**Parcel delivery robot for office buildings**

**Who needs it**
- City and ministry offices, buying by tender, carry parcels and files by hand from post room to desk.
- They want a self-driving indoor robot with two separately locked, lit compartments and doors that open by themselves.
- Volume: 120 a year.

**Carrying**
- 15 kg in each compartment; each takes a box 320 wide, 250 deep and 250 mm high.
- An open place on top for small items.

**Doors**
- They sweep no more than 200 mm ahead of the body.
- A moving door presses with at most 10 N at its free edge.
- Locked or wide open, a door takes 100 N at its free edge.
- Compartments stay locked without power, and against a card pushed into the door gap. Staff can release them by hand.

**Moving**
- At most 500 wide, 550 deep and 1,200 mm high with doors shut; 70 kg empty.
- Turns on the spot within a 700 mm circle.
- 1.2 m/s; stops within 1 m on the level.
- Stands loaded on a 1 in 12 ramp without power.
- Crosses 30 mm lift gaps and 10 mm sills.
- Ten hours on a charge, at an average of 50 W.

**Safety**
- An emergency stop within reach.
- Contact at the base is sensed at 50 N or less.
- Never drives off a stair.

**Fits with**
- The existing dock, which charges a 25.6 V battery. Its sprung contacts meet the robot's front 97 and 125 mm above the floor, 24 mm left of centre as seen from the front.

**Service and making**
- One technician changes the battery with hand tools.
- The maker assembles service robots by hand in small batches, and can support one injection tool at most.

**Design reasoning**

**What the corridor and the parcels ask**

Two 320 mm boxes side by side need 640 mm, and the body may be 500 wide, so the compartments are stacked. The body becomes 450 by 460 mm in plan, with rounded corners. The heaviest case is 64 kg of robot with 30 kg of parcels on a 1 in 12 ramp: 94 × 9.81 × 0.083 = 77 N along the slope.

**Two leaves to a compartment**

One leaf across the 362 mm opening would be at least 394 mm from hinge to edge, and would sweep about 357 mm ahead. A drawer must come out 250 mm to present the box. Both break the 200 mm limit. Two leaves, each reaching 216 mm from its hinge, sweep 177 mm.

The leaves wrap the front corners, so their hinge axes lie only 9 mm under the skin. They open to 148 degrees, out of the way of the box. The leaf's body is the same at top and bottom, so one piece serves all four doors. That makes 480 a year, and it gets the one injection tool. A bent ABS skin is bonded over it.

**Driving a shaft that hugs the skin**

A 16-tooth pulley with its belt has a radius of 8.5 mm, which leaves 0.6 mm for the wall around it. A 16-tooth steel pinion has a radius of 6.3 mm and fits. It meshes with a 26-tooth bronze gear, pressed into a 32-tooth pulley. A 3 mm pitch belt links that pulley to a gear motor standing in the side cavity.

The motor gives 1 N m, but its clutch slips at 0.95. At the door that is 0.95 × 2 × 16/26 × 0.95 = 1.1 N m, or 5 N at the free edge. A full swing takes three seconds.

A knock on an open leaf must not reach the gears. Each 8 mm steel shaft carries a lever at both ends, which meets a fixed round stop 12.2 mm from the axis. A 100 N knock puts 100 × 212 / 12.2 / 2 = 870 N on each stop. The levers' hardened 3 mm pins see 10.6 N m / 8 mm / 7.07 mm² = 187 MPa in shear.

**Locks that hold without power**

An electromagnet would let go when the battery is flat. Instead, one aluminium blade for each compartment slides 9.9 mm through the deck, in front of steel strikers in both leaves. A crank lifts it and comes to rest 7 degrees past dead centre, so a push on the blade only drives the crank's pin into the end of its slot. The small gear motor gives 0.2 N m / 7 mm = 29 N. At a friction of 0.4 the blade's 30 degree ramp makes that about 17 N, enough to draw in a leaf left ajar against its clutch's 6 N. A Bowden cable turns the crank back by hand.

**Wheels in the middle, on rockers**

Driven wheels 160 mm behind the centre, with castors only in front, would swing the front corners through a circle of about 860 mm. With the wheels on the middle line the circle is 606 mm. That needs castors at both ends, and then rigidly fixed wheels fail: front castors on a 10 mm sill lift the middle by 5 mm, and the drive is lost just when it is needed.

So each wheel shares a milled aluminium rocker with a rear castor. The wheel can stand 16 mm above or 11 mm below the castors' floor, and its load grows with the payload. Driving forward, the wheel takes 81/181 of its pivot's load plus the hub motor's own weight: about 250 N on both wheels when loaded.

Each 140 mm hub motor is rated at 8.5 N m, so the pair have torque for 2 × 8.5 / 0.07 = 243 N against the ramp's 77. Their spring-applied brakes hold 2 × 4 / 0.07 = 114 N. Holding asks a tyre friction of 0.3 to 0.4, by the way it faces and the way its castors trail.

**A cabinet on four pillars**

The chassis is one laser-cut 4 mm steel plate. Four turned pillars and risers carry the cabinet and leave an open waist, where the scanner sees 180 degrees. Inside the cabinet, four aluminium posts join three 3 mm decks. A 15 kg parcel at the centre of the steel middle deck, over the 362 mm between posts, bends it to 150 × 362 / 4 / (400 × 3² / 6) = 23 MPa.

At 120 robots a year, formed covers come from vacuum tools with at least 1 degree of draft: base shell, pan, head, opening frames and floor trays. Side skins are flat ABS bent hot over a form, which needs no closed tool. The upper doors and their drives are the lower ones turned over, so both levels use the same pieces.

**Seeing, touching and stopping**

The scanner and two depth cameras do the stopping: 1.2² / (2 × 1.2) = 0.6 m from full speed. The base shell is the last resort. It floats on four rubber mounts, and 1.5 mm of travel opens a switch: 4 × 3 N/mm × 1.5 mm, plus two switch springs of 3 N, is about 24 N. It can move only 6 mm, so it can't absorb a stop from speed. The scanner must therefore be a safety-rated one that opens the safety relay itself; its room, its price and its muting at the dock have to be worked out. The doors have their own feed, which only the red button cuts: on the wheels' feed, they would stay shut before whoever comes for a parcel.

Floor sensors sit 55 mm ahead of the trailing castors' contact. But castors that haven't yet swung round touch only 17 mm behind the sensors, and 0.3 m/s takes 38 mm to stop. Over floor that the camera hasn't seen, speed is therefore held to 0.1 m/s, which stops in 4 mm and leaves 0.13 s to react. The red button opens a safety relay: the wheels ramp down, then two contactors cut the drives and the brakes set.

**Power and wiring**

A bought 25.6 V, 25 Ah pack holds 640 Wh and lies low between the wheels, in a tray 15 mm above the floor. Two cable trunks rise through 40 mm deck holes behind the compartments, and the wheel leads have slack for the rockers. Battery, contactors and wheels each have a plug that fits no other: an XT60, an XT90 and a Powerpole. With one type for all, a mix-up could bypass the contactors or short the battery. The leaves carry no wires: magnets in them work Hall switches in the lintels.

**Assembly and service**

The running gear goes onto the chassis first, then pillars, base plate and shell. The lower level is built on the bench and bolted down with four M8 screws. The lower compartment, middle deck, upper doors and compartment, top deck, head and skins follow.

The battery slides out to the rear behind a skirt and a hatch. The power and door boards, fuses and contactors lie behind the rear skin. The lower door drives, scanner and cameras can be reached only by lifting the cabinet off, since the base shell and the pan close them in.

**Check against the brief**

*Size:* met. It is 453 wide over screw heads, 483 deep from the socket's hanging cap to the rear switches, and 1,082 mm high. The turning circle is 606 mm.

*Mass:* 64 kg by estimate, to be weighed.

*Boxes:* met. Above the 7 mm rounding of its floor's edges, each compartment is clear for 358 wide and 291 deep; it is 281 mm high under the lamp's valance. *15 kg each:* met by calculation: 23 MPa in the steel middle deck, against a yield of 235. The aluminium lower deck spans only 294 mm between pillars, and sees 18 of its 193 MPa. *Top tray:* met, 360 by 160 mm at its rim and 35 deep.

*Door sweep:* met, 177 mm. *Door force:* met by calculation, 5 N.

*100 N on a door:* to be tested, locked and open. One weak spot is the aluminium hinge arms, where the pins bear with 10.6 N m / 10 mm / 6 mm² = 177 MPa, near the alloy's yield. If the holes stretch, the arms must be made of steel.

*Locking without power:* met by the crank's position. *Card in the gap:* to be tested. *Hand release:* met. A key-locked flap in the rear skin opens on each lock's knob; behind the screwed skin alone, release would be slow and take a tool.

*Speed:* met by calculation: the hub motors' 164 rpm × π × 0.14 m / 60 = 1.2 m/s. *Stopping:* 0.6 m by calculation, to be tested. The same stop down a ramp needs 94 × 2.0 = 188 N, a friction of about 0.75, so the controller slows the robot to 0.4 m/s before each ramp on its map, and holds it to that until the ramp ends. Slowing only once the slope is felt would be too late: from 1.2 m/s, poor grip could take 1.8 m to stop. There a friction of 0.46 gives 115 N, or 115 / 94 - 0.82 = 0.4 m/s², which stops it in 0.2 m.

*Standing on the ramp:* met by calculation, 114 N against 77, if the floor grips.

*Gaps and sills:* to be tested. The battery tray clears a 10 mm sill by 5 mm. A 63 mm castor can't be pushed up a 10 mm sill from rest; it needs a run-up of about 0.5 m/s. The controller must provide it, and a way off a sill on which the robot has stopped has to be worked out.

*Ten hours at 50 W:* to be tested. If the robot drives a fifth of the time, the pack lasts 640 / 50 = 12.8 hours when new, and 25 × 25.6 × 0.8 / 50 = 10.2 hours at 80% capacity. A 20 Ah pack would last 10.2 hours when new, and leave nothing for ageing cells. The average power with a safety-rated scanner is still to be checked.

*Contact at 50 N:* about 24 N by calculation, to be tested at the corners. One weak spot is the battery tray, which hangs 15 mm below the shell: a thing 15 to 30 mm high passes under the shell and meets the tray unsensed. There the need is missed: the shell's edge must come down to the tray's level, and its clearance over sills and ramps has to be worked out. *Stairs:* to be tested.

*Emergency stop:* met, on top of the head, 1.08 m above the floor. *Dock:* met, with bars at 97 and 125 mm, 24 mm left of centre. *Battery change:* met, with six screws.

One weakness lies outside the targets. A push of roughly 65 N at 1 m height may lift a wheel of the empty robot, which is to be tested. The castors must stand further out, and the floor sensors with them, with ballast low down; the rocker pivots must follow in proportion, so that the wheels keep their share of the load. How far has to be worked out, within 500 by 550 mm, the 700 mm circle and 70 kg.

Three needs are missed in the model that follows: it has neither the safety-rated scanner, nor the wider stance, nor the lower shell edge. All three hold up its release.

design.py (build123d, millimetres) builds the pieces and their assembly, and ends with product, the parts list, where each made piece names the folder of its shop programs. Its other words: bodies: what moves as one, the first standing still; joins: how the copies of a body hold; joints: a tree, each at 0 in the pose drawn; stops: copies that meet at the end of a range; loops: pins that close a linkage; couples: gears, screws, belts and cables; rolls: how it runs on the floor; cables: drawn only; order: each copy with the way it comes from, and how far; show: about six seconds of the product at work; along: threaded on before the wire is fixed; carries: the load of its use; yearly: how many are made in a year; spec: the ratings, loads, sizes and flows of such a product; drives: what moves each axis; tools: tool points with their payload. Part 1 of 4:

FILE: design.py
"""Office parcel delivery robot: two lit compartments behind four powered doors, on a two-wheel base."""
import functools
import math

from build123d import *


# ---- Body
WIDTH, DEPTH, R_FRONT, R_REAR = 450, 460, 55, 45
SIDE, FRONT, REAR = WIDTH / 2, -DEPTH / 2, DEPTH / 2
DRAFT = 1  # formed shells and the moulded door body
LEAN = math.tan(math.radians(DRAFT))
SKIN, SEAM_Y, GAP = 3, -172, 2
CLEAR = {3: 3.4, 4: 4.5, 5: 5.5, 6: 6.6, 8: 9, 10: 11}
CLINCH_HOLE, SINK_M3 = {3: 4.2, 4: 5.4}, 6.8

# ---- Base shell
SKIRT_Z, SHOULDER_Z, BASE_TOP, PAN_Z, PAN_TOP = 30, 156, 173, 199, 217
SHOULDER_IN, NECK_IN, BASE_WALL, NECK_TOP = 14, 27, 3.8, 197
SLOT_Y, SLOT_Z, SLOT_R = -160, 175.5, 12
LIP_NOTCH_X, LIP_NOTCH_D, LIP_NOTCH_DEEP, LIP_RELIEF = -125, 8, 2, (30, 1)
GROOVE_W, GROOVE_DEEP, GROOVE_Z, GROOVE_X, GROOVE_Y = 12, 1.5, 102, 103, -110
SKIRT_TOP, SKIRT_IN, SKIRT_SCREW, SKIRT_LAP = 104, 1, (-6, 36), (4, 36, 12)
SEAM_W, SEAM_DEEP, GROOVE_SEAM = 1, 0.5, 172
SONAR_X, SONAR_Z, SONAR_D = 90, 134, 18
BAR_X, BAR_ZS, BAR_L, BAR_H, BAR_T, BAR_Y, BAR_PLAY, BAR_SCREW = -24, (97, 125), 58, 12, 10, -228, 1.5, 18
SOCKET_X, SOCKET_Z, SOCKET_D, RECESS = 32, 118, 16, (36, 31, 5)
PANEL_X, PANEL_Z, PANEL_BACK, PANEL_WELL = (-64, 58), (87, 140), -215, -221
PAN_WALL, PAN_IN = 3, 15
BLOCK_W, BLOCK_D, BLOCK_H, BLOCK_HOLE = 20, 20, 40, 12
HEAD_BLOCK_YS = (-40, 150)

# ---- Bumper
# The base shell, with the rear skirt, is the bumper. It stands on four rubber mounts alone and gives 6 mm any way, until it meets the chassis's edge.
# On each side the ball of a plunger switch lies in a cone under the shell: 1.5 mm of travel, about 25 N anywhere round the shell, opens one or both.
MOUNT_D, MOUNT_H, MOUNT_STUD, MOUNT_TAP, MOUNT_YS = 15, 20, 8, 6, (-150, 125)
MOUNT_BLOCK_D, MOUNT_IN = 30, 18
PLUNGER_Y, PLUNGER_D, PLUNGER_L, PLUNGER_OUT, BALL_D, CONE_D = -104, 12, 32, 7, 6, 10
HANGER_AT, HANGER_W, HANGER_T, HANGER_ZS = (145, 96), 20, 10, (89, 130)

# ---- Chassis and running gear
# The front castors are fast to the chassis. On each side a rocker carries the drive wheel and the rear castor, so that the wheel bears about a third of
# that side's weight, with any payload and on an uneven floor. The body stands on the front castors and the rockers' pivots, with its weight midway.
CHASSIS_T, CHASSIS_IN, SHELF_Z, WELL_X, WING_Y, LEAD_WAY, PANEL_WAY = 4, 11, 86, 114, 84, (86, 24), (140, 13)
KEEL_Z = SHELF_Z - CHASSIS_T
PLATE_Z, PLATE_T, PLATE_IN = 168, 3, 36
PLATE_TOP = PLATE_Z + PLATE_T
PILLAR_D, STUD_L, PILLAR_TAP, TOMMY_D = 20, 18, 20, 6
PILLARS = [(s * x, y) for x, y in ((170, -112), (102, 182)) for s in (1, -1)]
CASTOR_X, CASTOR_YS, CASTOR_WAY = 161, (-162, 162), (42, 56)
CASTOR_D, CASTOR_W, CASTOR_TRAIL, CASTOR_HEAD = 63, 44, 19, 76
TYRE_D, TYRE_W, TRACK, AXLE_D, AXLE_FLATS, AXLE_END = 140, 46, 360, 16, 12, 115
AXLE_Z = TYRE_D / 2
PIVOT_Y, PIVOT_Z, PIVOT_D, PIVOT_BAR, PIVOT_PLAY, ROCK = 100, 106, 16, 20, 0.2, (-7, 5)  # the wheel stands from 16 above to 11 below the castors' floor
SLEEVE_D, SLEEVE_L, SLEEVE_FLANGE_D, SLEEVE_FLANGE_T = 18, 12, 24, 1  # ISO 3547 flanged bush
CARRIER_X, CARRIER_W, EYE_R, AXLE_SEAT, CAP_L, CAP_T = 133, 36, 17, 11, 44, 10
CARRIER_Z = AXLE_Z + AXLE_FLATS / 2 - AXLE_SEAT
CAP_HOLES, CAP_TAP = [(x, y) for x in (-10, 10) for y in (-15, 15)], (6, 17, 5, 20)
BEAK_Z, BEAK_H, BEAK_SCREW = 116, 30, 8  # the rocker's rear end
CASTOR_BLOCK, CASTOR_BLOCK_TOP, CASTOR_BLOCK_SEAT, M10_TAP = (25, 30), 156, 5, (10, 21, 8.5, 24)
PIVOT_POST, PIVOT_SCREW = (20, 40), 13
PIVOT_POST_X = CARRIER_X - CARRIER_W / 2 - SLEEVE_FLANGE_T - PIVOT_PLAY - PIVOT_POST[0] / 2
ROCKER_FOOT, LOW_FOOT, HIGH_FOOT = (16, 6), (126, 166), (158, 160)  # rubber feet end the rockers' travel
BRACKET_T = 2
BATTERY, BATTERY_Z, BATTERY_PLAY, TERMINAL = (160, 380, 64), 17, 0.5, (48, 36, 28)  # the pack's sockets: x, and the width and height of their recess
PAD, PAD_X, PAD_T, PAD_GAP = (90, 36), -28, 2, 1.4
STRAP_REACH, STRAP_FLANGE, STRAP_EAR, STRAP_LIP = 100, (125, 173), 34, (120, 25)
STRAP_SCREWS = [(x, y) for x in (-93, 93) for y in (-166, -133, 133, 166)]
HATCH_Y, HATCH_Z, HATCH_H = BATTERY[1] / 2 + PAD_GAP, BATTERY_Z + BATTERY[2] / 2, 44
HATCH_SCREWS = [(x, HATCH_Z) for x, _ in STRAP_SCREWS[::4]]
SHELF_CLIP_X, SHELF_CLIP_YS, CLIP_RISE = 72, (-120, 40), 6
CLIFFS, CLIFF_D = [(x, y) for x in (-191, 191) for y in (-198, 198)], 12  # ahead of the castors and outside them
# Both depth cameras stand in the slot's mouth, clear of the lidar's plane: the left one looks up, and the right one, turned over, looks down.
# They see the floor from 0.15 m ahead, and the robot's whole height from 0.8 m; it stops from full speed in 0.6 m.
CAMERA, CAMERA_SCREWS, LENS_Z = (90, 25, 25), [(-22.5, 0), (22.5, 0)], 18
CAMERA_X, CAMERA_TILT, LENS_AT, CAMERA_STAND = 105, 25, (-193, 34.5), 55  # the lenses' y, and their height over the bracket's foot
CAMERA_FOOT_Y, CAMERA_BRACKET_W, CAMERA_EDGE, CAMERA_WAY, CAMERA_WAY_Y = -155, 60, 8, (98, 36), -181
CAMERA_SEAT = Pos(0, *LENS_AT) * Rot(-CAMERA_TILT, 0, 0) * Pos(0, CAMERA[1] / 2, -LENS_Z)
LIDAR_Y, LIDAR_W, STAND, STAND_T, STAND_H = -162, 56, (116, 60), 3, 65
LIDAR_Z = SHELF_Z + STAND_H + STAND_T
LIDAR_SCREWS = [(x, y) for x in (-22, 22) for y in (-22, 22)]
STAND_SCREWS = [(x, y) for x in (-50, 50) for y in (-18, 18)]
NAVIGATOR_AT, NAVIGATOR, CONVERTER_AT, CONVERTER = (0, 132), (130, 72, 36), (-179, 135), (56, 74, 26)
CONTACTORS, CONTACTOR, CONTACTOR_STUD = [(180, 122), (180, 172)], (56, 45, 70), (14, 8)  # the studs' place and height
UNIT_INSET, EAR_L = 10, 10
TRUNKS, TRUNK_D, GROMMET_WALL = [(-115, 142), (115, 142)], 40, 3
POWER_AT, POWER_SIZE, DOOR_BOARD_AT, DOOR_BOARD_SIZE = (0, 166), (176, 100), (0, 166), (170, 84)
BOARD_T, BOARD_INSET, STANDOFF_L = 1.6, 5, 8
POWER_PLUGS = {"battery": (72, -28.5), "first contactor": (48, -14), "second contactor": (16, -14), "right wheel": (-34, -28.5), "left wheel": (-70, -28.5),
               "doors": (-71, 42), "safety": (-55, 42), "head": (-40, 42), "converter": (-27, 40), "battery data": (-12, 42), "bus": (14, 42), "main switch": (28, 42),
               "brake release": (38, 42), "dock": (54, 42), "socket": (70, 42), "left wheel data": (-78, 20), "right wheel data": (-78, 30), "first coil": (-12, 31), "second coil": (4, 31)}
DOOR_PLUGS = {"lower left motor": (-62, -35), "upper left motor": (-37, -35), "upper lock": (-13, -35), "lower lock": (13, -35), "upper right motor": (38, -35),
              "lower right motor": (63, -35), "supply": (-62, 34), "lower left ends": (-49, 34), "upper left ends": (-38, 34), "lower shut": (-25, 34), "lower lamp": (-11, 34),
              "upper lamp": (11, 34), "data": (24, 34), "upper shut": (38, 34), "upper right ends": (52, 34), "lower right ends": (64, 34)}
LAMP_PLUG = (-120, 0)
WHEEL_FUSES, FUSE_PEG = {"right wheel": (-20, -12), "left wheel": (-56, -12)}, (1.2, 0)  # the peg of an ATO fuse holder

# ---- Cabinet
SILL_Z, LEVEL, DECK_T, STRIP_H = 235, 341, 3, 8
MIDDLE_Z = SILL_Z + LEVEL
MIRROR_Z = MIDDLE_Z - STRIP_H / 2  # the upper doors and their drives are the lower ones turned over about this height
CEILING_Z = 2 * MIRROR_Z - SILL_Z
SILL_H, SILL_SEAM = SILL_Z - PAN_TOP - 0.5, 9
STRIP_PAD, STRIP_SCREWS = (45, 160, -204), [(x, -215) for x in (-145, -60, 60, 145)]
POST_A, POST_B, POST_TAP, DOWEL_D, DOWEL_L, DOWEL_OFF = 30, 20, 16, 4, 10, 10
FRONT_POST, REAR_POST = (211, -145), (165, 217)
POST_L = CEILING_Z - SILL_Z
CLEAT_T, CLEAT_H, CLEAT_OFF, HOUSING = 15, 20, 7, 1.5
CLEAT_Z = MIDDLE_Z - DECK_T - CLEAT_H / 2
PAN_SPACERS, SPACER_L = [(s * x, y) for x, y in ((42, -165), (125, 70)) for s in (1, -1)], 30
HAND_HOLE_AT, HAND_HOLE = (134, -100), (44, 70)  # under the lower tray, to reach the leads
END_LEAD_X, LOCK_LEAD_X, CAMERA_LEAD_X, CLIP_YS = 150, 96, 112, (-40, 50)
BAND_Z, BAND_H, BAND_T, BAND_SEAM = 565, 22, 2, 170
SKIN_TOP = CEILING_Z + STRIP_H
SKIN_Z = PAN_TOP + 0.5
REAR_SEAM, REAR_SCREW, REAR_EDGE = REAR_POST[0], 7.5, 40
LOWER_H, UPPER_H = BAND_Z - SKIN_Z, SKIN_TOP - BAND_Z - BAND_H
REAR_ZS = [SKIN_Z + REAR_EDGE, BAND_Z - REAR_EDGE, BAND_Z + BAND_H + REAR_EDGE, SKIN_TOP - REAR_EDGE]
BATTEN_W, BATTEN_T, BATTEN_L, HOOK_ZS, HOOK_D, TIE_W = 18, 15, 640, (-270, -90, 90, 270), 5, 24
SWITCH_AT, RELEASE_AT, VENTS, VENT = (-80, 330), (80, 330), [(25, 275), (-25, 860)], (4, 40, 10, 19)
FLAP, FLAP_AT = 60, (-108, 268)  # before the lower lock's release knob; the upper flap is the lower one turned over
RELAY_AT, RELAY = (0, 135), (96, 60, 28)
RUB_PLATE, RUB_Y = (24, 10, 1), -210

# ---- Compartment; heights are from its deck
OPEN_W, OPEN_H, OPEN_Z, OPEN_R = 362, 305, 9, 12
FRAME_W, FRAME_H, FRAME_Y, FRAME_T, REVEAL_Y, FRAME_R, FRAME_LIFT = 426, 332, -203, 2.3, -179, 4, 0.5
NOTCH_X, NOTCH_R, CORNER_NOTCHES = 198, 3, (10, 16)
LINTEL_SCREW, LINTEL_TAB, LINTEL_SEAM = (177, 325), (170, 12), 150
PILOT_D, PILOT_Y, PILOT_X, PILOT_ZS = 3, -190, 162, (48, 284)  # the small holes in the reveal and in the tray's rear rim
LINER_T, LINER_R, LINER_FRONT, LINER_BACK, LINER_H = 1, 6, -198, 90, 331
LINER_X = OPEN_W / 2 + FRAME_T - 0.1  # bears on the drafted reveal
FOOT_X, FEET, FOOT_SCREWS = 199, [(-124, -104), (-55, 80)], [(x, y) for x in (-191, 191) for y in (-114, -20, 65)]
TRAY_T, TRAY_TOP, TRAY_R, TRAY_CORNER, RIB, RIB_XS = 3, 26, 7, 12, (20, 240), (-100, 0, 100)
TRAY_FIX = [(y, 20.5) for y in (-95, -25, 45)]
TRAY_SEAM_AT, TRAY_SEAM = (162, 65), (1.5, 7)
TRAY_SPOT, TRAY_SPOT_X, TRAY_SPOT_Z = (8, 12, 3), LINER_X - TRAY_T + 0.5, OPEN_Z + 3  # a flat in the rim for each screw
FRAME_FIX = [(-193.5, z) for z in (36, 296)]
ROOF_Z, ROOF_FIX = OPEN_Z + OPEN_H + 1, [(y, 324) for y in (-115, 60)]
VALANCE_Y, VALANCE_H, VALANCE_XS = -177, 25, (166, 146)
LAMP_Y, LAMP_SIZE, LAMP_XS, LAMP_GAP, DIFFUSER = -156, (290, 22), (-135, 0, 135), 8, (290, 26, 3)
LAMP_WIRE, LAMP_WIRE_D, ROOF_LEAD_X, ROOF_CLIP_YS = (-160, -130), 8, 140, (-70, 40)
BUFFER, BUFFER_Z = (36, 5), 322
SHUT_SWITCH, SHUT_X, SHUT_Z, SHUT_MAGNET = (16, 8, 3), 31, 322.5, (6, 3)  # the field is 17 mT when a leaf is shut and 5 mT when it is 5 ajar

# ---- Doors; a leaf is drawn shut, as a right-hand one, about the middle of its shaft
HINGE_X, HINGE_Y, DOOR_T, LEAF_SKIN, LEAF_WALL = 213, -191, 25, 2.5, 2.5
DOOR_H = LEVEL - STRIP_H - 2 * GAP
DOOR_Z = SILL_Z + GAP + DOOR_H / 2
DOOR_RANGE, OPEN_LEFT, OPEN_RIGHT = 148, 122, 146
NOSE_X, NOSE_R, HEEL_X = GAP / 2 - HINGE_X, 12, -10
LEAF_OUT, LEAF_IN = FRONT - HINGE_Y, FRONT + DOOR_T - HINGE_Y
ARM_Z, ARM_H, ARM_FOOT_H, ARM_FOOT_T, ARM_TOE, ARM_HUB, ARM_SCREW = 105, 30, 52, 5, -29, 6.3, (-22, 20.5)
POCKET_X, POCKET_Y, POCKET_H, BOSS_D, BOSS_L = -30, -21, 54, 9, 8.5
LEAF_RIB_Z, LEAF_RIB_T, LEAF_FILLET, LEAF_SEAMS, LEAF_BORDER = 45, 1.5, 0.8, (NOSE_X + 20, -34), 5
TAIL_GAP = 2.8  # the tail swings past the side skin with 0.9 to spare
LOCK_NOTCH, STRIKER = (18.5, 8.5, -210), (17, 7, 2)  # long, deep, and the face on which the striker lies
SHAFT_D, JOURNAL_D, PINION_SEAT, PINION_FLATS, PIN_D, PIN_L, JOURNAL_L = 8, 6, 5, 4, 3, 12, 5.3
BUSH_D, BUSH_FLANGE_D, BUSH_FLANGE_T, BUSH_PRESS = 8, 10, 1, 0.06  # the press closes the acetal's bore by as much
END_FLOAT = 1
SHAFT_BODY = DOOR_H + 2 * (GAP - BUSH_FLANGE_T) - END_FLOAT
PRESS, RUN, SLIP = 0.03, 0.05, 0.03
PIN_HOLE = PIN_D - 0.02  # a stock undersize reamer, for the press on a hardened dowel pin ISO 8734
# The open stop: a lever at each end of the shaft takes a round stop in its hollow. A knock of 100 N on the leaf's edge puts 870 N on each
LEVER_T, LEVER_TIP, LEVER_SEAT, STOP_AT, STOP_SCREW, STOP_D = 6, (7.6, 13.3), 4.5, (-6, -10.6), 5, 8.5
STOP_BLOCK_T, STOP_BLOCK_R, STOP_BLOCK_SCREW, STOP_SLEEVE_L = STRIP_H - DECK_T, 6, (-19, 20), 8  # under the middle deck
LEVER_Z = DOOR_H / 2 - 0.2 - LEVER_T / 2

# ---- Door drive and lock; drawn for the lower right door
UNDER_Z = SILL_Z - DECK_T
MODULE, PINION_TEETH, GEAR_TEETH, GEAR_W, GEAR_GAP, BACKLASH = 0.7, 16, 26, 5, 2, 0.1
PINION_Z = GEAR_Z = UNDER_Z - GEAR_GAP - GEAR_W
MESH_ANGLE, MESH = 160, MODULE * (PINION_TEETH + GEAR_TEETH) / 2
IDLER = (HINGE_X + MESH * math.cos(math.radians(MESH_ANGLE)), HINGE_Y + MESH * math.sin(math.radians(MESH_ANGLE)))
STUB_D, STUB_COLLAR, HUB_D, HUB_STEP = 8, 14, 13, 2.2
STUB_E_CLIP, SHAFT_E_CLIP, CLIP_PLAY = (6, 12, 0.7), (3.2, 7, 0.6), 0.05  # DIN 6799: groove, outside, thickness
BELT_PITCH, BELT_W, BELT_T, BELT_CORD, PULLEY_TEETH, SMALL_PULLEY_TEETH = 3, 6, 1.2, 0.38, 32, 16  # 3GT
PULLEY_D, SMALL_PULLEY_D = (round(count * BELT_PITCH / math.pi - 2 * BELT_CORD, 2) for count in (PULLEY_TEETH, SMALL_PULLEY_TEETH))
PULLEY_W, PULLEY_LIP, PULLEY_LIP_D, TOOTH_GAP, TOOTH_DEEP, TOOTH_FLARE = 8, 1, 33, 2, 1.15, 9  # 3GT grooves, with a floor of R1 for R0.9
PULLEY_Z = GEAR_Z - HUB_STEP - PULLEY_W
SMALL_PULLEY_L, SMALL_HUB_D, SET_SCREW_Z = 14, 18, 11
MOTOR, MOTOR_D, MOTOR_L, MOTOR_SHAFT, MOTOR_PCD, TENSION = (204, -84.4), 32, 104, 6, 26, 4
MAGNET_R, SENSOR_ANGLE, SENSOR_R, SENSOR_T = 10.5, 130, 23, 3
# The lock is a dead bolt: a crank's pin lifts the blade by a slot. Locked, the crank stands 7 deg past its dead centre, so that a push on the blade only
# presses the pin into the slot's end. Withdrawn, the blade stops on the bracket's lip.
LOCK_Z, BLADE_Y, BLADE_T, BLADE_W, BLADE_ENDS, LOCK_SHAFT = 221, -213, 6, 32, (-10, 13.5), 4
RAMP_DEEP, RAMP_ANGLE = 2.5, 30  # the blade's leading edge draws in a leaf that stands up to 3.5 ajar
CRANK_D, CRANK_T, CRANK_R, CRANK_START, CRANK_GAP, YOKE_W = 20, 6, 7, -25, 0.5, 3.2
CRANK_Y = BLADE_Y + CRANK_GAP + CRANK_T
LOCK_FACE, LOCK_D, LOCK_L, LOCK_PCD, LOCK_FEET, LOCK_SCREWS = -202, 20, 52, 15, (14, 32, -182), [(-23, -190), (23, -190)]
LOCKED, LOCK_STOP, LOCK_PLAY, LOCK_LIP = 122, 125, 0.3, (11, -217)
GUIDE, GUIDE_Y, GUIDE_SCREWS = (54, 16.5, 13), -224, [(-22, BLADE_Y), (22, BLADE_Y)]
LOCK_BACK = round(math.degrees(math.asin(math.sin(math.radians(CRANK_START)) - (LOCK_LIP[0] + BLADE_ENDS[0]) / CRANK_R)) - CRANK_START, 1)
CORD_R, CORD_ANGLE, CORD_HOLE_D, FERRULE_AT, FERRULE_D, KNOB_AT = 7.5, 208, 2, (-16, 218), 4, (-100, 204)  # the release cord turns the crank back by hand

# ---- Head
HEAD_Z, HEAD_TOP, BROW_Z, SLOPE, KNEE_R, EDGE_R, HEAD_WALL = SKIN_TOP + 1, 1066, 976, 23, 120, 7, 3.2
WELL, WELL_Y, WELL_R, WELL_DEEP, WELL_DRAFT, WELL_EDGE = (360, 160), 118, 30, 35, 12, 7
RIM_RELIEF = 3
WINDOW, WINDOW_V, WINDOW_R = (220, 138), 104, 3  # round an active area of 217 x 136
GRILLE_U, GRILLE_V, GRILLE_PITCH, GRILLE_ROWS, GRILLE_COLUMNS, GRILLE_D = 162, 74, (7, 6), 9, 10, 2
BUTTON_AT, BUTTON_D, BUTTON_H, BUTTON_HOLE = (35, 18), 25, 16, 22.5
SCREEN, SPEAKER, CARRIER_DROP, GASKET_T, GASKET_GAP = (236, 154), (68, 54), 14, 3, 2
SCREEN_PLATE, SCREEN_BOSS_D = (400, 22, 186), 14
SCREEN_BOSSES = [(s * u, v) for u, v in ((135, 33), (150, 165)) for s in (1, -1)]
SCREEN_SCREWS = [(u, WINDOW_V + v) for u in (-100, 100) for v in (-55, 55)]
SPEAKER_SCREWS = [(s * GRILLE_U + u, GRILLE_V) for s in (1, -1) for u in (-24, 24)]
COMPUTER_AT, COMPUTER, ANTENNA_AT = (0, 40), (150, 104, 42), (60, 985)
SLOPE_PLANE = Plane((0, FRONT, BROW_Z), (1, 0, 0), (0, -math.sin(math.radians(SLOPE)), math.cos(math.radians(SLOPE))))

LOW = (Align.CENTER, Align.CENTER, Align.MIN)
HIGH = (Align.CENTER, Align.CENTER, Align.MAX)
CUT = Mode.SUBTRACT


# ---------------------------------------------------------------- sketches and features that several pieces use
def polar(centre, radius, angle):
    return centre[0] + radius * math.cos(math.radians(angle)), centre[1] + radius * math.sin(math.radians(angle))


def both(points):
    """The points and their images on the left side."""
    return [(s * x, y) for x, y in points for s in (1, -1)]


def corners(size, inset, at=(0, 0)):
    return [(at[0] + sx * (size[0] / 2 - inset), at[1] + sy * (size[1] / 2 - inset)) for sx in (-1, 1) for sy in (-1, 1)]


def ears(size, at=(0, 0)):
    """The screw holes of a unit that has an ear at each end."""
    return [(at[0] + s * (size[0] + EAR_L) / 2, at[1]) for s in (-1, 1)]


def across_y(y):
    """The plane at y, with x to the right and z up; it faces the front."""
    return Plane.XZ.offset(-y)


def rounded(points):
    """A polygon of (u, v) or (u, v, corner radius)."""
    with BuildSketch(mode=Mode.PRIVATE) as outline:
        turning = sum(a[0] * b[1] - a[1] * b[0] for a, b in zip(points, [*points[1:], points[0]]))
        Polygon(*[p[:2] for p in (points if turning > 0 else points[::-1])], align=None)
        for u, v, radius in (p for p in points if len(p) == 3 and p[2]):
            fillet(outline.vertices().sort_by_distance((u, v, 0))[0], radius)
    return outline.sketch


def strip(points, thickness, radius):
    """The section of a sheet whose middle runs through the points, bent to an inner radius (or a third value of a point)."""
    line = [Vector(*p[:2]) for p in points]
    ways = [(b - a).normalized() for a, b in zip(line, line[1:])]
    sides = {1: [], -1: []}
    for point, given, before, after in zip(line, points, [ways[0], *ways], [*ways, ways[-1]]):
        mitre = Vector(0, 0, 1).cross(before + after) / (1 + before.dot(after))
        turn, inner = before.cross(after).Z, given[2] if len(given) == 3 else radius
        for side in sides:
            corner = point + mitre * side * thickness / 2
            sides[side].append((corner.X, corner.Y, 0 if abs(turn) < 1e-6 else inner + thickness * (turn * side < 0)))
    return rounded(sides[-1] + sides[1][::-1])


@functools.cache
def plan(inset=0.0):
    """The body seen from above, drawn in by inset."""
    x, y = SIDE - inset, REAR - inset
    return rounded([(-x, -y, R_FRONT - inset), (x, -y, R_FRONT - inset), (x, y, R_REAR - inset), (-x, y, R_REAR - inset)])


def ring(section):
    """A section of (inset, z) carried round the body's outline."""
    rim = plan().face().outer_wire()
    start = rim.position_at(0)
    inward = Vector(0, 0, 1).cross(rim.tangent_at(0))
    inward = -inward if inward.dot(start) > 0 else inward
    return Solid.sweep(Plane(start, inward, inward.cross(Vector(0, 0, 1))) * section.face(), rim)


def holes(points, diameter, plane=Plane.XY, depth=2000.0):
    """Round holes at the points of a plane, depth to each side of it."""
    return [plane * Pos(*point) * Solid.make_cylinder(diameter / 2, 2 * depth, Plane((0, 0, -depth))) for point in points]


def blind(at, way, tap, tap_depth, drill, drill_depth):
    """The room of a tapped blind hole: thread, core and drill point."""
    tip = drill / 2 / math.tan(math.radians(59))
    section = rounded([(0, 0), (tap / 2, 0), (tap / 2, tap_depth), (drill / 2, tap_depth), (drill / 2, drill_depth), (0, drill_depth + tip)]) \
        if tap > drill else rounded([(0, 0), (drill / 2, 0), (drill / 2, drill_depth), (0, drill_depth + tip)])
    return Plane(at, z_dir=way) * Solid.revolve(Plane.XZ * section.face(), 360, Axis.Z)


def countersink(at, way, diameter):
    return Solid.make_cone(diameter / 2, 0, diameter / 2, Plane(at, z_dir=way))


def turned(profile):
    """A round piece from its half section of (diameter, z)."""
    with BuildPart(mode=Mode.PRIVATE) as piece:
        revolve(Plane.XZ * rounded([(d / 2, z) for d, z in profile]).face(), Axis.Z)
    return piece.part


def teeth(count):
    """Involute spur teeth of 20 degrees, with a tooth on the x axis."""
    pitch = MODULE * count / 2
    base, tip, root = pitch * math.cos(math.radians(20)), pitch + MODULE, pitch - 1.25 * MODULE
    involute = lambda r: math.tan(math.acos(base / r)) - math.acos(base / r)
    half = lambda r: math.degrees((math.pi * MODULE / 2 - BACKLASH) / (2 * pitch) + involute(pitch) - involute(max(r, base)))
    radii = [base + (tip - base) * (k / 4) ** 1.5 for k in range(5)]
    with BuildSketch(mode=Mode.PRIVATE) as wheel:
        with BuildLine():
            for angle in (360 * k / count for k in range(count)):
                for side in (-1, 1):
                    flank = [polar((0, 0), r, angle + side * half(r)) for r in radii]
                    Line(polar((0, 0), root, angle + side * half(root)), flank[0])
                    Spline(*flank)
                ThreePointArc(*[polar((0, 0), tip, angle + side * half(tip)) for side in (-1, 0, 1)])
                ThreePointArc(*[polar((0, 0), root, angle + a) for a in (half(root), 180 / count, 360 / count - half(root))])
        make_face()
    return wheel.sketch


# ---------------------------------------------------------------- covers of the base
def base_inset(z):
    return (z - SKIRT_Z) * LEAN


def base_line(low, high):
    """The outer face of the base shell as (inset, z, radius), from low to high."""
    return [(base_inset(low), low), (base_inset(SHOULDER_Z), SHOULDER_Z, 7), (SHOULDER_IN, BASE_TOP, 7), (NECK_IN, BASE_TOP, 4),
            (NECK_IN + (high - BASE_TOP) * LEAN, high)]


def wall_inside(line, wall):
    """The section of a wall that lies to the right of a line of (u, v, radius)."""
    points = [Vector(*p[:2]) for p in line]
    ways = [(b - a).normalized() for a, b in zip(points, points[1:])]
    inner = []
    for point, given, before, after in zip(points, line, [ways[0], *ways], [*ways, ways[-1]]):
        corner = point - Vector(0, 0, 1).cross(before + after) * wall / (1 + before.dot(after))
        inner.append((corner.X, corner.Y, given[2] + math.copysign(wall, before.cross(after).Z) if len(given) == 3 else 0))
    return rounded([*line, *inner[::-1]])


def bar_window(z, play):
    with BuildSketch(mode=Mode.PRIVATE) as window:
        with Locations((BAR_X, z)):
            SlotOverall(BAR_L + 2 * play, BAR_H + 2 * play)
    return window.sketch


def socket_window():
    return Pos(SOCKET_X, SOCKET_Z) * rounded([(*p, RECESS[2]) for p in (corners(RECESS, 0)[k] for k in (0, 2, 3, 1))])


def scanner_slot():
    """The slot seen from the side, as (y, z)."""
    return rounded([(FRONT - 10, SLOT_Z), (SLOT_Y, SLOT_Z, SLOT_R), (SLOT_Y, NECK_TOP + 10), (FRONT - 10, NECK_TOP + 10)])


def rear_wall(x, z):
    """The plane on the outside of the shell's rear wall at x and z; it faces out."""
    return Plane((x, REAR - base_inset(z), z), (1, 0, 0), (0, 1, LEAN))


def make_base_shell():
    rear_groove = SKIRT_TOP + GROOVE_W / 2
    with BuildPart() as shell:
        add(ring(wall_inside(base_line(SKIRT_Z - 2, NECK_TOP + 2), BASE_WALL)))
        with Locations((0, 0, SKIRT_Z)):
            Box(2 * WIDTH, 2 * DEPTH, NECK_TOP - SKIRT_Z, align=LOW, mode=Mode.INTERSECT)
        with Locations((0, DEPTH / 2, SKIRT_TOP)):  # the rear skirt closes this opening
            Box(2 * WIDTH, DEPTH, SKIRT_TOP, align=HIGH, mode=CUT)
        extrude(Plane.YZ * scanner_slot(), WIDTH, both=True, mode=CUT)
        with BuildPart(mode=CUT):  # a groove round each front corner
            with BuildSketch(Plane.YZ):
                with Locations((GROOVE_Y - 100, GROOVE_Z)):
                    SlotCenterToCenter(200, GROOVE_W)
            extrude(amount=WIDTH, both=True)
            with BuildSketch(Plane.XZ):
                with Locations(*both([(GROOVE_X + 100, GROOVE_Z)])):
                    SlotCenterToCenter(200, GROOVE_W)
            extrude(amount=DEPTH, mode=Mode.INTERSECT)
            extrude(plan(base_inset(GROOVE_Z) + GROOVE_DEEP), BASE_TOP, mode=CUT)
        with BuildPart(mode=CUT):  # and one along the top of the rear skirt
            with BuildSketch(Plane.YZ):
                with Locations((200, rear_groove - GROOVE_W / 2)):
                    RectangleRounded(400, 2 * GROOVE_W, GROOVE_W / 2)
            extrude(amount=WIDTH, both=True)
            with Locations((0, 0, SKIRT_TOP)):
                Box(2 * WIDTH, 2 * DEPTH, 2 * GROOVE_W, align=HIGH, mode=CUT)
            extrude(plan(base_inset(rear_groove) + GROOVE_DEEP), BASE_TOP, mode=CUT)
        for window in (*[bar_window(z, BAR_PLAY) for z in BAR_ZS], socket_window()):
            extrude(across_y(FRONT + 10) * window, 20, dir=(0, -1, 0), mode=CUT)
        for s in (1, -1):  # a seam across the rear groove
            with BuildSketch(Plane.YZ.offset(s * (SIDE - base_inset(rear_groove) - GROOVE_DEEP - SEAM_DEEP))):
                with Locations((GROOVE_SEAM, SKIRT_TOP)):
                    SlotOverall(2 * GROOVE_W, SEAM_W, rotation=90)
            extrude(amount=s * SKIN, mode=CUT)
            with BuildSketch(Plane.YZ.offset(s * (SIDE - base_inset(GROOVE_Z) - GROOVE_DEEP - SEAM_DEEP))):  # and one across the front groove
                with Locations((-GROOVE_SEAM, GROOVE_Z)):
                    SlotOverall(GROOVE_W - SEAM_W, SEAM_W, rotation=90)
            extrude(amount=s * SKIN, mode=CUT)
        with BuildSketch(across_y(FRONT + NECK_IN)):  # the slot's lip is relieved beside its notch
            with Locations((LIP_NOTCH_X + LIP_RELIEF[0] / 2, SLOT_Z - LIP_RELIEF[1] + LIP_NOTCH_D / 2)):
                SlotCenterToCenter(LIP_RELIEF[0], LIP_NOTCH_D)
        extrude(amount=10, both=True, mode=CUT)
        add(holes([(LIP_NOTCH_X, SLOT_Z - LIP_NOTCH_DEEP + LIP_NOTCH_D / 2)], LIP_NOTCH_D, across_y(FRONT + NECK_IN), 10), mode=CUT)
        add(holes([SKIRT_SCREW], CLEAR[3], Plane.YZ), mode=CUT)
        add([hole for s in (1, -1) for hole in holes([(0, 0)], SONAR_D, rear_wall(s * SONAR_X, SONAR_Z), 10)], mode=CUT)
    return shell.part


def make_rear_skirt():
    x, y = SIDE - SKIRT_IN - SKIN / 2, REAR - SKIRT_IN - SKIN / 2
    with BuildPart() as skirt:
        extrude(Pos(0, 0, SKIRT_Z) * strip([(x, 0.5), (x, y), (-x, y), (-x, 0.5)], SKIN, R_REAR - SKIRT_IN - SKIN), SKIRT_TOP - SKIRT_Z - 0.5)
        with BuildSketch(across_y(REAR)):  # cooling slots
            with Locations((0, SKIRT_Z + 28)):
                with GridLocations(VENT[2], 0, VENT[3], 1):
                    SlotOverall(30, VENT[0], rotation=90)
        extrude(amount=2 * SKIN, mode=CUT)
        add(holes(both([HANGER_AT]), CLEAR[4], Plane.XZ), mode=CUT)
    return skirt.part


def panel_face(z):
    return FRONT + base_inset(z) + BASE_WALL / math.cos(math.radians(DRAFT))


def make_charge_panel():  # the insulator behind the bars, and the floor of the socket's recess
    with BuildPart() as panel:
        section = rounded([(panel_face(PANEL_Z[0]), PANEL_Z[0]), (PANEL_BACK, PANEL_Z[0]), (PANEL_BACK, PANEL_Z[1]), (panel_face(PANEL_Z[1]), PANEL_Z[1])])
        extrude(Plane.YZ.offset(PANEL_X[0]) * section, PANEL_X[1] - PANEL_X[0], dir=(1, 0, 0))
        for z in BAR_ZS:
            extrude(across_y(BAR_Y + BAR_T) * bar_window(z, 0.3), BAR_T, dir=(0, -1, 0), mode=CUT)
        with BuildSketch(across_y(PANEL_WELL)):
            with Locations((SOCKET_X, SOCKET_Z)):
                RectangleRounded(*RECESS)
        extrude(amount=10, mode=CUT)
        add(holes([(SOCKET_X, SOCKET_Z)], SOCKET_D + 0.4, Plane.XZ), mode=CUT)
        add(holes([(BAR_X + s * BAR_SCREW, z) for z in BAR_ZS for s in (1, -1)], CLEAR[3], Plane.XZ), mode=CUT)
    return panel.part


BAR_TAP = (3, 6, 2.5, 7.5)  # thread, its depth, drill, its depth


def make_charge_bar():
    with BuildPart() as bar:
        with BuildSketch():
            SlotOverall(BAR_L, BAR_H)
        extrude(amount=BAR_T)
        add([blind((s * BAR_SCREW, 0, 0), (0, 0, 1), *BAR_TAP) for s in (1, -1)], mode=CUT)
    return bar.part


def pan_line(high):
    """The outer face of the pan as (inset, z, radius), from its floor up to high."""
    return [(R_REAR - 5, PAN_Z), (PAN_IN, PAN_Z, 7), (PAN_IN - (PAN_IN - 0.5) * (high - PAN_Z) / (PAN_TOP - PAN_Z), high)]


PAN_HOLES = [(PILLARS, PILLAR_D + 2), (TRUNKS, TRUNK_D), (PAN_SPACERS, CLEAR[4])]


def camera_way(side):
    with BuildSketch(mode=Mode.PRIVATE) as way:
        with Locations((side * CAMERA_X, CAMERA_WAY_Y)):
            RectangleRounded(*CAMERA_WAY, 7)
    return way.sketch


def make_under_pan():
    with BuildPart() as pan:
        add(ring(wall_inside(pan_line(PAN_TOP + 4), PAN_WALL)))
        extrude(Pos(0, 0, PAN_Z) * plan(R_REAR - 5), PAN_WALL)
        Box(2 * WIDTH, 2 * DEPTH, PAN_TOP, align=LOW, mode=Mode.INTERSECT)
        for points, diameter in PAN_HOLES:
            add(holes(points, diameter), mode=CUT)
        extrude(camera_way(1), PAN_TOP, mode=CUT)
    return pan.part


INSERT_HOLE = (5, 0, 5, 12)  # for an M4 heat-set insert


def wall_block(deep, hole):
    """A block that is bonded inside a shell, whose wall is at x = 0."""
    with BuildPart(mode=Mode.PRIVATE) as block:
        extrude(Plane.XZ * rounded([(-deep, 0), (0, 0), (-BLOCK_H * LEAN, BLOCK_H), (-deep, BLOCK_H)]), BLOCK_W / 2, both=True)
        add(hole, mode=CUT)
    return block.part


def make_shell_block():  # screwed from below
    return wall_block(BLOCK_D, blind((-BLOCK_HOLE, 0, 0), (0, 0, 1), *INSERT_HOLE))


def make_mount_block():  # stands on a rubber mount
    return wall_block(MOUNT_BLOCK_D, blind((-MOUNT_IN, 0, 0), (0, 0, 1), *INSERT_HOLE))


CONE_PILOT = (3, 0, 3, 8)


def make_switch_block():  # its cone presses a bumper switch down whichever way the shell moves
    return wall_block(MOUNT_BLOCK_D, [blind((-MOUNT_IN, 0, 0), (0, 0, 1), *CONE_PILOT), countersink((-MOUNT_IN, 0, 0), (0, 0, 1), CONE_D)])


SKIRT_WALL_X, SKIRT_WALL_Y = SIDE - SKIRT_IN - SKIN, REAR - SKIRT_IN - SKIN


def make_skirt_hanger():  # bonded inside the shell's rear wall, it reaches down behind the skirt
    (low, high), ledge, back = HANGER_ZS, SKIRT_TOP - 0.5, SKIRT_WALL_Y - HANGER_T
    with BuildPart() as hanger:
        section = rounded([(back, low), (SKIRT_WALL_Y, low), (SKIRT_WALL_Y, ledge), (-panel_face(ledge), ledge), (-panel_face(high), high), (back, high, 3)])
        extrude(Plane.YZ * section, HANGER_W / 2, both=True)
        add(holes([(0, HANGER_AT[1])], INSERT_HOLE[0], Plane.XZ), mode=CUT)
    return hanger.part


LAP_HOLE_Y, SMALL_INSERT_D = -10, 4


def make_skirt_block():  # bonded to the skirt's end, it laps behind the shell
    with BuildPart() as lap:
        Box(*SKIRT_LAP)
        add(holes([(LAP_HOLE_Y, 0)], SMALL_INSERT_D, Plane.YZ), mode=CUT)
    return lap.part


# ---------------------------------------------------------------- chassis and running gear
MOUNT_TOP = SHELF_Z + MOUNT_H
SHELL_BLOCK_X = SIDE - base_inset(MOUNT_TOP) - BASE_WALL
MOUNTS, PLUNGERS = (both([(SHELL_BLOCK_X - MOUNT_IN, y) for y in ys]) for ys in (MOUNT_YS, [PLUNGER_Y]))
STAND_TAPS = [(x, LIDAR_Y + y) for x, y in STAND_SCREWS]
CAMERA_FEET = [(x, CAMERA_FOOT_Y) for x, _ in CAMERA_SCREWS]
CAMERA_TAPS, CAMERA_NUTS = ([(side * CAMERA_X + x, y) for x, y in CAMERA_FEET] for side in (-1, 1))
CHASSIS_TAPS = STRAP_SCREWS + STAND_TAPS + CAMERA_TAPS
FRONT_CASTORS, REAR_CASTORS = (both([(CASTOR_X, y)]) for y in CASTOR_YS)
PIVOT_SCREWS = both([(PIVOT_POST_X, PIVOT_Y + s * PIVOT_SCREW) for s in (1, -1)])


def make_chassis():
    with BuildPart() as chassis:
        with BuildSketch(Plane.XY.offset(KEEL_Z)):
            add(plan(CHASSIS_IN))
            well = [(WIDTH, WING_Y), (WIDTH, -WING_Y), (LEAD_WAY[0], -WING_Y, 10), (*LEAD_WAY, 10), (WELL_X, LEAD_WAY[1], 10), (WELL_X, WING_Y, 4)]
            for s in (1, -1):  # room for a drive wheel, its rocker and its lead
                add(rounded([(s * x, *rest) for x, *rest in well]), mode=CUT)
            with Locations(*REAR_CASTORS):
                RectangleRounded(*CASTOR_WAY, 6, mode=CUT)
            with Locations((TERMINAL[0], REAR)):  # way for the battery's leads
                RectangleRounded(TERMINAL[1], 2 * (REAR - HATCH_Y - 4), 8, mode=CUT)
            with Locations((0, FRONT + CHASSIS_IN)):  # the charge panel moves with the bumper
                RectangleRounded(PANEL_WAY[0], 2 * PANEL_WAY[1], 6, mode=CUT)
        extrude(amount=CHASSIS_T)
        for points, diameter in ((FRONT_CASTORS, CLEAR[10]), (PILLARS, CLEAR[8]), (PIVOT_SCREWS, CLEAR[6]), (MOUNTS, CLEAR[4]), (CLIFFS, CLIFF_D + 0.5), (CHASSIS_TAPS, 4),
                                 (PLUNGERS, PLUNGER_D)):
            add(holes(points, diameter), mode=CUT)
    return chassis.part

def make_base_plate():
    with BuildPart() as plate:
        with BuildSketch():
            add(plan(PLATE_IN))
            with Locations((0, LIDAR_Y - 20)):
                RectangleRounded(LIDAR_W + 4, LIDAR_W + 44, 4, mode=CUT)
            add(camera_way(-1), mode=CUT)
        extrude(amount=PLATE_T)
        for points, diameter in ((PILLARS, CLEAR[8]), (PIVOT_SCREWS, CLEAR[6]), (TRUNKS, TRUNK_D)):
            add(holes(points, diameter), mode=CUT)
    return plate.part


def make_camera_bracket():  # its foot stands on z = 0
    half = BRACKET_T / 2
    _, y, z = (CAMERA_SEAT * Pos(0, -CAMERA_EDGE, -half)).position
    knee = y + (z - half) / math.tan(math.radians(CAMERA_TILT))
    with BuildPart() as bracket:
        extrude(Plane.YZ * strip([(y, z), (knee, half), (CAMERA_FOOT_Y + CAMERA_EDGE, half)], BRACKET_T, BRACKET_T), CAMERA_BRACKET_W / 2, both=True)
        add(holes(CAMERA_FEET, CLEAR[4]) + holes(CAMERA_SCREWS, CLEAR[3], Plane(CAMERA_SEAT), 2 * BRACKET_T), mode=CUT)
    return bracket.part


def chamfered(diameter, z0, z1, edge=0.5):
    """The outside of a cylinder with both edges broken, as (diameter, z)."""
    return [(diameter - 2 * edge, z0), (diameter, z0 + edge), (diameter, z1 - edge), (diameter - 2 * edge, z1)]


PILLAR_L, RISER_L = PLATE_Z - SHELF_Z, UNDER_Z - PLATE_TOP
M8_TAP, M6_TAP = (8, PILLAR_TAP, 6.8, PILLAR_TAP + 4), (6, 16, 5, 19)
PILLAR_PROFILE = chamfered(PILLAR_D, 0, PILLAR_L)
RISER_PROFILE = [(6.4, -STUD_L), (8, 0.8 - STUD_L), (8, -2.5), (6.2, -2.5), (6.2, 0), *chamfered(PILLAR_D, 0, RISER_L)]
PIVOT_SHOULDER, PIVOT_END = PIVOT_POST_X - PIVOT_POST[0] / 2, CARRIER_X + CARRIER_W / 2 + SLEEVE_FLANGE_T + PIVOT_PLAY
PIVOT_HALF = [*chamfered(PIVOT_D - RUN, -PIVOT_END, 0, 1)[:2], (PIVOT_D - RUN, -PIVOT_SHOULDER), *chamfered(PIVOT_BAR, -PIVOT_SHOULDER, 0)[:2]]


def solid_round(profile):
    return turned([(0, profile[0][1]), *profile, (0, profile[-1][1])])


def bored_round(profile, bore, lead=0.3):
    """A round piece with a through bore and a lead-in at both ends."""
    z0, z1 = profile[0][1], profile[-1][1]
    return turned([(bore, z0 + lead), (bore + 2 * lead, z0), *profile, (bore + 2 * lead, z1), (bore, z1 - lead)])


def make_pillar():
    with BuildPart() as pillar:
        add(solid_round(PILLAR_PROFILE))
        add([blind((0, 0, 0), (0, 0, 1), *M8_TAP), blind((0, 0, PILLAR_L), (0, 0, -1), *M8_TAP)], mode=CUT)
    return pillar.part


def make_riser():
    with BuildPart() as riser:
        add(solid_round(RISER_PROFILE))
        add(blind((0, 0, RISER_L), (0, 0, -1), *M8_TAP), mode=CUT)
        add(holes([(0, RISER_L / 3)], TOMMY_D, Plane.XZ), mode=CUT)  # for a tommy bar
    return riser.part


def make_pivot_shaft():
    with BuildPart() as shaft:
        add(solid_round(PIVOT_HALF + [(d, -z) for d, z in PIVOT_HALF[::-1]]))
        add([blind((0, 0, s * PIVOT_END), (0, 0, -s), *M8_TAP) for s in (1, -1)], mode=CUT)
    return shaft.part


def make_pivot_post():
    bore = PIVOT_Z - SHELF_Z
    with BuildPart() as post:
        Box(*PIVOT_POST, PILLAR_L, align=LOW)
        add(holes([(0, bore)], PIVOT_D, Plane.YZ), mode=CUT)
        add([countersink((s * PIVOT_POST[0] / 2, 0, bore), (-s, 0, 0), PIVOT_D + 1) for s in (1, -1)], mode=CUT)
        add([blind((0, s * PIVOT_SCREW, z), (0, 0, way), *M6_TAP) for s in (1, -1) for z, way in ((0, 1), (PILLAR_L, -1))], mode=CUT)
        add(Solid.make_cylinder(3, bore), mode=CUT)  # M6 set screw
    return post.part


BEAK_HOLES = [(CASTOR_YS[1] + s * BEAK_SCREW, BEAK_Z) for s in (1, -1)]


def carrier_outline():
    """The rocker from the side, as (y, z): the axle's seat, the eye and the beak."""
    seat, tip, low, high, belly = CAP_L / 2, CASTOR_YS[1] + CASTOR_BLOCK[1] / 2 + 3, BEAK_Z - BEAK_H / 2, BEAK_Z + BEAK_H / 2, PIVOT_Z - EYE_R
    return rounded([(-seat, CARRIER_Z), (-seat, 100, 12), (PIVOT_Y - 30, high, 20), (tip, high, 3), (tip, low, 3), (PIVOT_Y + 40, low, 20), (PIVOT_Y + 10, belly, EYE_R),
                    (PIVOT_Y - 40, belly, 20), (seat, 76, 12), (seat, CARRIER_Z)])


def make_wheel_carrier():
    with BuildPart() as carrier:
        extrude(Plane.YZ * carrier_outline(), CARRIER_W / 2, both=True)
        with Locations((0, 0, CARRIER_Z)):  # the hub motor's axle lies here on its flat
            Box(CARRIER_W, AXLE_D + 0.1, AXLE_SEAT, align=LOW, mode=CUT)
        add(holes([(PIVOT_Y, PIVOT_Z)], SLEEVE_D, Plane.YZ) + holes(BEAK_HOLES, 6, Plane.YZ), mode=CUT)
        add([countersink((s * CARRIER_W / 2, PIVOT_Y, PIVOT_Z), (-s, 0, 0), SLEEVE_D + 1) for s in (1, -1)], mode=CUT)
        add([blind((x, y, CARRIER_Z), (0, 0, 1), *CAP_TAP) for x, y in CAP_HOLES], mode=CUT)
    return carrier.part


BLOCK_FACE = CARRIER_X + CARRIER_W / 2 - CASTOR_BLOCK_SEAT - CASTOR_X


def make_castor_block():  # about the castor's stem; its cross slot takes the rocker's beak
    with BuildPart() as block:
        with Locations((BLOCK_FACE, 0, KEEL_Z)):
            Box(*CASTOR_BLOCK, CASTOR_BLOCK_TOP - KEEL_Z, align=(Align.MIN, Align.CENTER, Align.MIN))
        with Locations((BLOCK_FACE, 0, BEAK_Z)):
            Box(2 * CASTOR_BLOCK_SEAT, CASTOR_BLOCK[1], BEAK_H + RUN, mode=CUT)
        add(holes([(s * BEAK_SCREW, BEAK_Z) for s in (1, -1)], CLEAR[6], Plane.YZ), mode=CUT)
        add(blind((0, 0, KEEL_Z), (0, 0, 1), *M10_TAP), mode=CUT)
    return block.part


def make_axle_cap():
    with BuildPart() as cap:
        Box(CARRIER_W, CAP_L, CAP_T, align=LOW)
        add(holes(CAP_HOLES, CLEAR[6]), mode=CUT)
    return cap.part


def make_battery_hatch():  # shuts the tray's mouth; the plugs come out through its notch
    with BuildPart() as hatch:
        with BuildSketch(across_y(HATCH_Y)):
            with Locations((0, HATCH_Z)):
                RectangleRounded(2 * STRAP_REACH, HATCH_H, 4)
            with Locations((TERMINAL[0], BATTERY_Z + BATTERY[2])):
                RectangleRounded(TERMINAL[1], 2 * TERMINAL[2], 4, mode=CUT)
        extrude(amount=-BRACKET_T)
        add(holes(HATCH_SCREWS, CLEAR[4], Plane.XZ), mode=CUT)
    return hatch.part


def make_battery_pad():
    with BuildPart() as pad:
        with BuildSketch():
            RectangleRounded(*PAD, 5)
        extrude(amount=PAD_T)
    return pad.part


def make_battery_strap():  # a tray under the chassis, into which the pack slides from the rear
    half, bend = BRACKET_T / 2, 2 * BRACKET_T
    x, floor, top, front = BATTERY[0] / 2 + BATTERY_PLAY + half, BATTERY_Z - half, KEEL_Z - half, -BATTERY[1] / 2 - half
    with BuildPart() as tray:
        section = strip([(-STRAP_REACH, top), (-x, top), (-x, floor), (x, floor), (x, top), (STRAP_REACH, top)], BRACKET_T, BRACKET_T)
        extrude(Plane.XZ * section, HATCH_Y - 2 * bend, both=True)
        with BuildSketch(Plane.XY.offset(KEEL_Z)):  # four flanges stay, clear of the wheels' leads and the frame's screws
            Rectangle(WIDTH, DEPTH)
            Rectangle(WIDTH, 2 * STRAP_FLANGE[1], mode=CUT)
            Rectangle(WIDTH, 2 * STRAP_FLANGE[0])
        extrude(amount=-2 * bend, mode=CUT)
        extrude(Plane.YZ * strip([(0, floor), (front, floor), (front, BATTERY_Z + STRAP_LIP[1])], BRACKET_T, BRACKET_T), STRAP_LIP[0] / 2, both=True)
        for s in (1, -1):  # ears for the hatch
            ear = strip([(s * x, HATCH_Y - 3 * bend), (s * x, HATCH_Y - half), (s * STRAP_REACH, HATCH_Y - half)], BRACKET_T, BRACKET_T)
            extrude(Pos(0, 0, HATCH_Z) * ear, STRAP_EAR / 2, both=True)
        add(holes(STRAP_SCREWS, CLEAR[4]) + holes(HATCH_SCREWS, CLINCH_HOLE[4], Plane.XZ), mode=CUT)
    return tray.part


def make_lidar_plate():
    with BuildPart() as stand:
        with BuildSketch():
            RectangleRounded(*STAND, 6)
        extrude(amount=STAND_T)
        add(holes(STAND_SCREWS, CLEAR[4]) + holes(LIDAR_SCREWS, CLEAR[3]), mode=CUT)
    return stand.part


# ---------------------------------------------------------------- frame of the cabinet
POSTS = both([FRONT_POST, REAR_POST])
POST_TURNS = (0, 180, 90, 90)
DOWELS = [polar(at, DOWEL_OFF, turn + 90) for at, turn in zip(POSTS, POST_TURNS)]
CLEAT_OUT = (POST_B + CLEAT_T) / 2 - HOUSING
CLEAT_FRONT, CLEAT_REAR = FRONT_POST[0] - CLEAT_OUT, REAR_POST[1] - CLEAT_OUT
CLEAT_SCREWS = [(s * CLEAT_FRONT, FRONT_POST[1] + s * CLEAT_OFF) for s in (1, -1)] + [(s * REAR_POST[0] - CLEAT_OFF, CLEAT_REAR) for s in (1, -1)]
HINGES = both([(HINGE_X, HINGE_Y)])
STOP_SCREWS, STOP_BLOCK_SCREWS = (both([(HINGE_X + x, HINGE_Y + y)]) for x, y in (STOP_AT, STOP_BLOCK_SCREW))
SENSOR_SCREWS = both([polar(IDLER, SENSOR_R, SENSOR_ANGLE)])
MOTOR_SCREWS = [(MOTOR[0], MOTOR[1] + s * MOTOR_PCD / 2) for s in (1, -1)]
DOOR_BOARD_FIXINGS = corners(DOOR_BOARD_SIZE, BOARD_INSET) + [(0, s * (DOOR_BOARD_SIZE[1] / 2 - BOARD_INSET)) for s in (1, -1)]
HEAD_BLOCK_X = SIDE - HEAD_WALL
HEAD_SCREWS = both([(HEAD_BLOCK_X - BLOCK_HOLE, y) for y in HEAD_BLOCK_YS])
DOOR_BOARD_HOLES = [(DOOR_BOARD_AT[0] + x, DOOR_BOARD_AT[1] + y) for x, y in DOOR_BOARD_FIXINGS]
POWER_FIXINGS = corners(POWER_SIZE, BOARD_INSET) + [(32, -23), (-45, -22), (0, POWER_SIZE[1] / 2 - BOARD_INSET)]
POWER_HOLES = [(POWER_AT[0] + x, POWER_AT[1] + y) for x, y in POWER_FIXINGS]
BAY_SCREWS = ears(CONVERTER, CONVERTER_AT) + [hole for at in CONTACTORS for hole in ears(CONTACTOR, at)]
TOP_DOWELS = [(-x, y) for x, y in DOWELS]
DECK_PLAY, DOWEL_HOLE = 0.1, DOWEL_D + 0.1


def blade_way():
    with BuildSketch(mode=Mode.PRIVATE) as way:
        with Locations((0, BLADE_Y - BLADE_T / 2)):
            Rectangle(BLADE_W + 2 * LOCK_PLAY, BLADE_T + 2 * LOCK_PLAY)
    return way.sketch


def end_deck(extra, hand_holes=()):
    """The bottom deck, or the top one before it is turned over: z = 0 is the face toward the doors."""
    with BuildPart(mode=Mode.PRIVATE) as deck:
        with BuildSketch():
            add(plan(SKIN + DECK_PLAY))
            add(blade_way(), mode=CUT)
            for at in hand_holes:
                with Locations(at):
                    RectangleRounded(*HAND_HOLE, 12, mode=CUT)
            for points, width in (([MOTOR], MOTOR_SHAFT + 2), (MOTOR_SCREWS, CLEAR[3])):  # the motor slides to tension its belt
                with Locations(*both(points)):
                    SlotCenterToCenter(TENSION, width, rotation=90, mode=CUT)
        extrude(amount=-DECK_T)
        sunk = STRIP_SCREWS + both([IDLER])
        for points, diameter in ((HINGES, BUSH_D), (POSTS, CLEAR[6]), (TRUNKS, TRUNK_D), (sunk, CLEAR[3]), (SENSOR_SCREWS + LOCK_SCREWS + GUIDE_SCREWS, 3),
                                 (STOP_SCREWS, CLEAR[STOP_SCREW]), ([KNOB_AT], FERRULE_D), *extra):
            add(holes(points, diameter), mode=CUT)
        add([countersink((x, y, 0), (0, 0, -1), SINK_M3) for x, y in sunk], mode=CUT)
    return deck.part


def make_bottom_deck():
    return end_deck([(PILLARS, CLEAR[8]), (FOOT_SCREWS + BAY_SCREWS + CAMERA_NUTS, CLINCH_HOLE[4]), (PAN_SPACERS, CLEAR[4]), (POWER_HOLES, 3), (DOWELS, DOWEL_HOLE)],
                    both([HAND_HOLE_AT]))


def make_top_deck():
    return end_deck([(HEAD_SCREWS + corners(COMPUTER, UNIT_INSET, COMPUTER_AT) + corners(RELAY, UNIT_INSET, RELAY_AT), CLEAR[4]), ([(x, 185) for x in range(-75, 76, 30)], 20),
                     (TOP_DOWELS, DOWEL_HOLE)])


def make_middle_deck():
    with BuildPart() as deck:
        with BuildSketch():
            add(plan(SKIN + DECK_PLAY))
            x, y = FRONT_POST[0] - POST_B / 2 - 0.5, FRONT_POST[1] - POST_A / 2 - 0.5
            u, v, edge = REAR_POST[0] - POST_A / 2 - 0.5, REAR_POST[1] - POST_B / 2 - 0.5, SIDE - 2 * SKIN - 1
            for s in (1, -1):  # room for the posts and for the side panel's batten and tie
                way = [(x, y), (SIDE, y), (SIDE, REAR), (u, REAR), (u, v), (edge - 20, v), (edge, v - 20), (edge, y + 65), (x, y + 65)]
                add(rounded([(s * a, b) for a, b in way]), mode=CUT)
        extrude(amount=-DECK_T)
        for points, diameter in ((HINGES, BUSH_D), (CLEAT_SCREWS + STOP_SCREWS, CLEAR[5]), (TRUNKS, TRUNK_D), (STRIP_SCREWS, CLEAR[3]), (FOOT_SCREWS, CLINCH_HOLE[4]),
                                 (STOP_BLOCK_SCREWS, CLEAR[4]), (DOOR_BOARD_HOLES, 3), (ears(NAVIGATOR, NAVIGATOR_AT), 4)):
            add(holes(points, diameter), mode=CUT)
        add([countersink((x, y, 0), (0, 0, -1), SINK_M3) for x, y in STRIP_SCREWS], mode=CUT)
    return deck.part


POST_END_TAP, POST_M5_TAP, POST_M4_TAP = (6, POST_TAP, 5, POST_TAP + 3), (5, 12, 4.2, 14.5), (4, 11, 3.3, 13)
HOOK_HOLE, DOWEL_SEAT = (CLEAR[HOOK_D], 0, CLEAR[HOOK_D], 11), (DOWEL_D, 0, DOWEL_D, DOWEL_L - 1)
DOWEL_SEATS = [((0, DOWEL_OFF, 0), (0, 0, 1)), ((0, DOWEL_OFF, POST_L), (0, 0, -1))]


def post_holes(front):
    """(at, way, sizes) of a post that stands on z = 0 with its cleat on -x; its long side lies along y."""
    ends = [((0, 0, 0), (0, 0, 1), POST_END_TAP), ((0, 0, POST_L), (0, 0, -1), POST_END_TAP)]
    cleat = [((HOUSING - POST_B / 2, -CLEAT_OFF, CLEAT_Z - SILL_Z), (1, 0, 0), POST_M5_TAP)]
    if front:  # hook holes in both narrow faces, so that one post serves both sides
        return ends + cleat + [((0, s * POST_A / 2, MIRROR_Z + z - SILL_Z), (0, -s, 0), HOOK_HOLE) for z in HOOK_ZS for s in (1, -1)]
    return ends + cleat + [((POST_B / 2, s * REAR_SCREW, z - SILL_Z), (-1, 0, 0), POST_M4_TAP) for z in REAR_ZS for s in (1, -1)]


def post(front):
    with BuildPart(mode=Mode.PRIVATE) as piece:
        Box(POST_B, POST_A, POST_L, align=LOW)
        with Locations((-POST_B / 2, 0, CLEAT_Z - SILL_Z + SLIP)):  # the cleat stands on this housing's shoulder
            Box(2 * HOUSING, POST_A, CLEAT_H + 2 * SLIP, mode=CUT)
        add([blind(at, way, *sizes) for at, way, sizes in post_holes(front)] + [blind(at, way, *DOWEL_SEAT) for at, way in DOWEL_SEATS], mode=CUT)
    return piece.part


def make_front_post():
    return post(True)


def make_rear_post():
    return post(False)


CLEAT_BORE = (9, 5.5)  # counterbore of the M5 cap screw
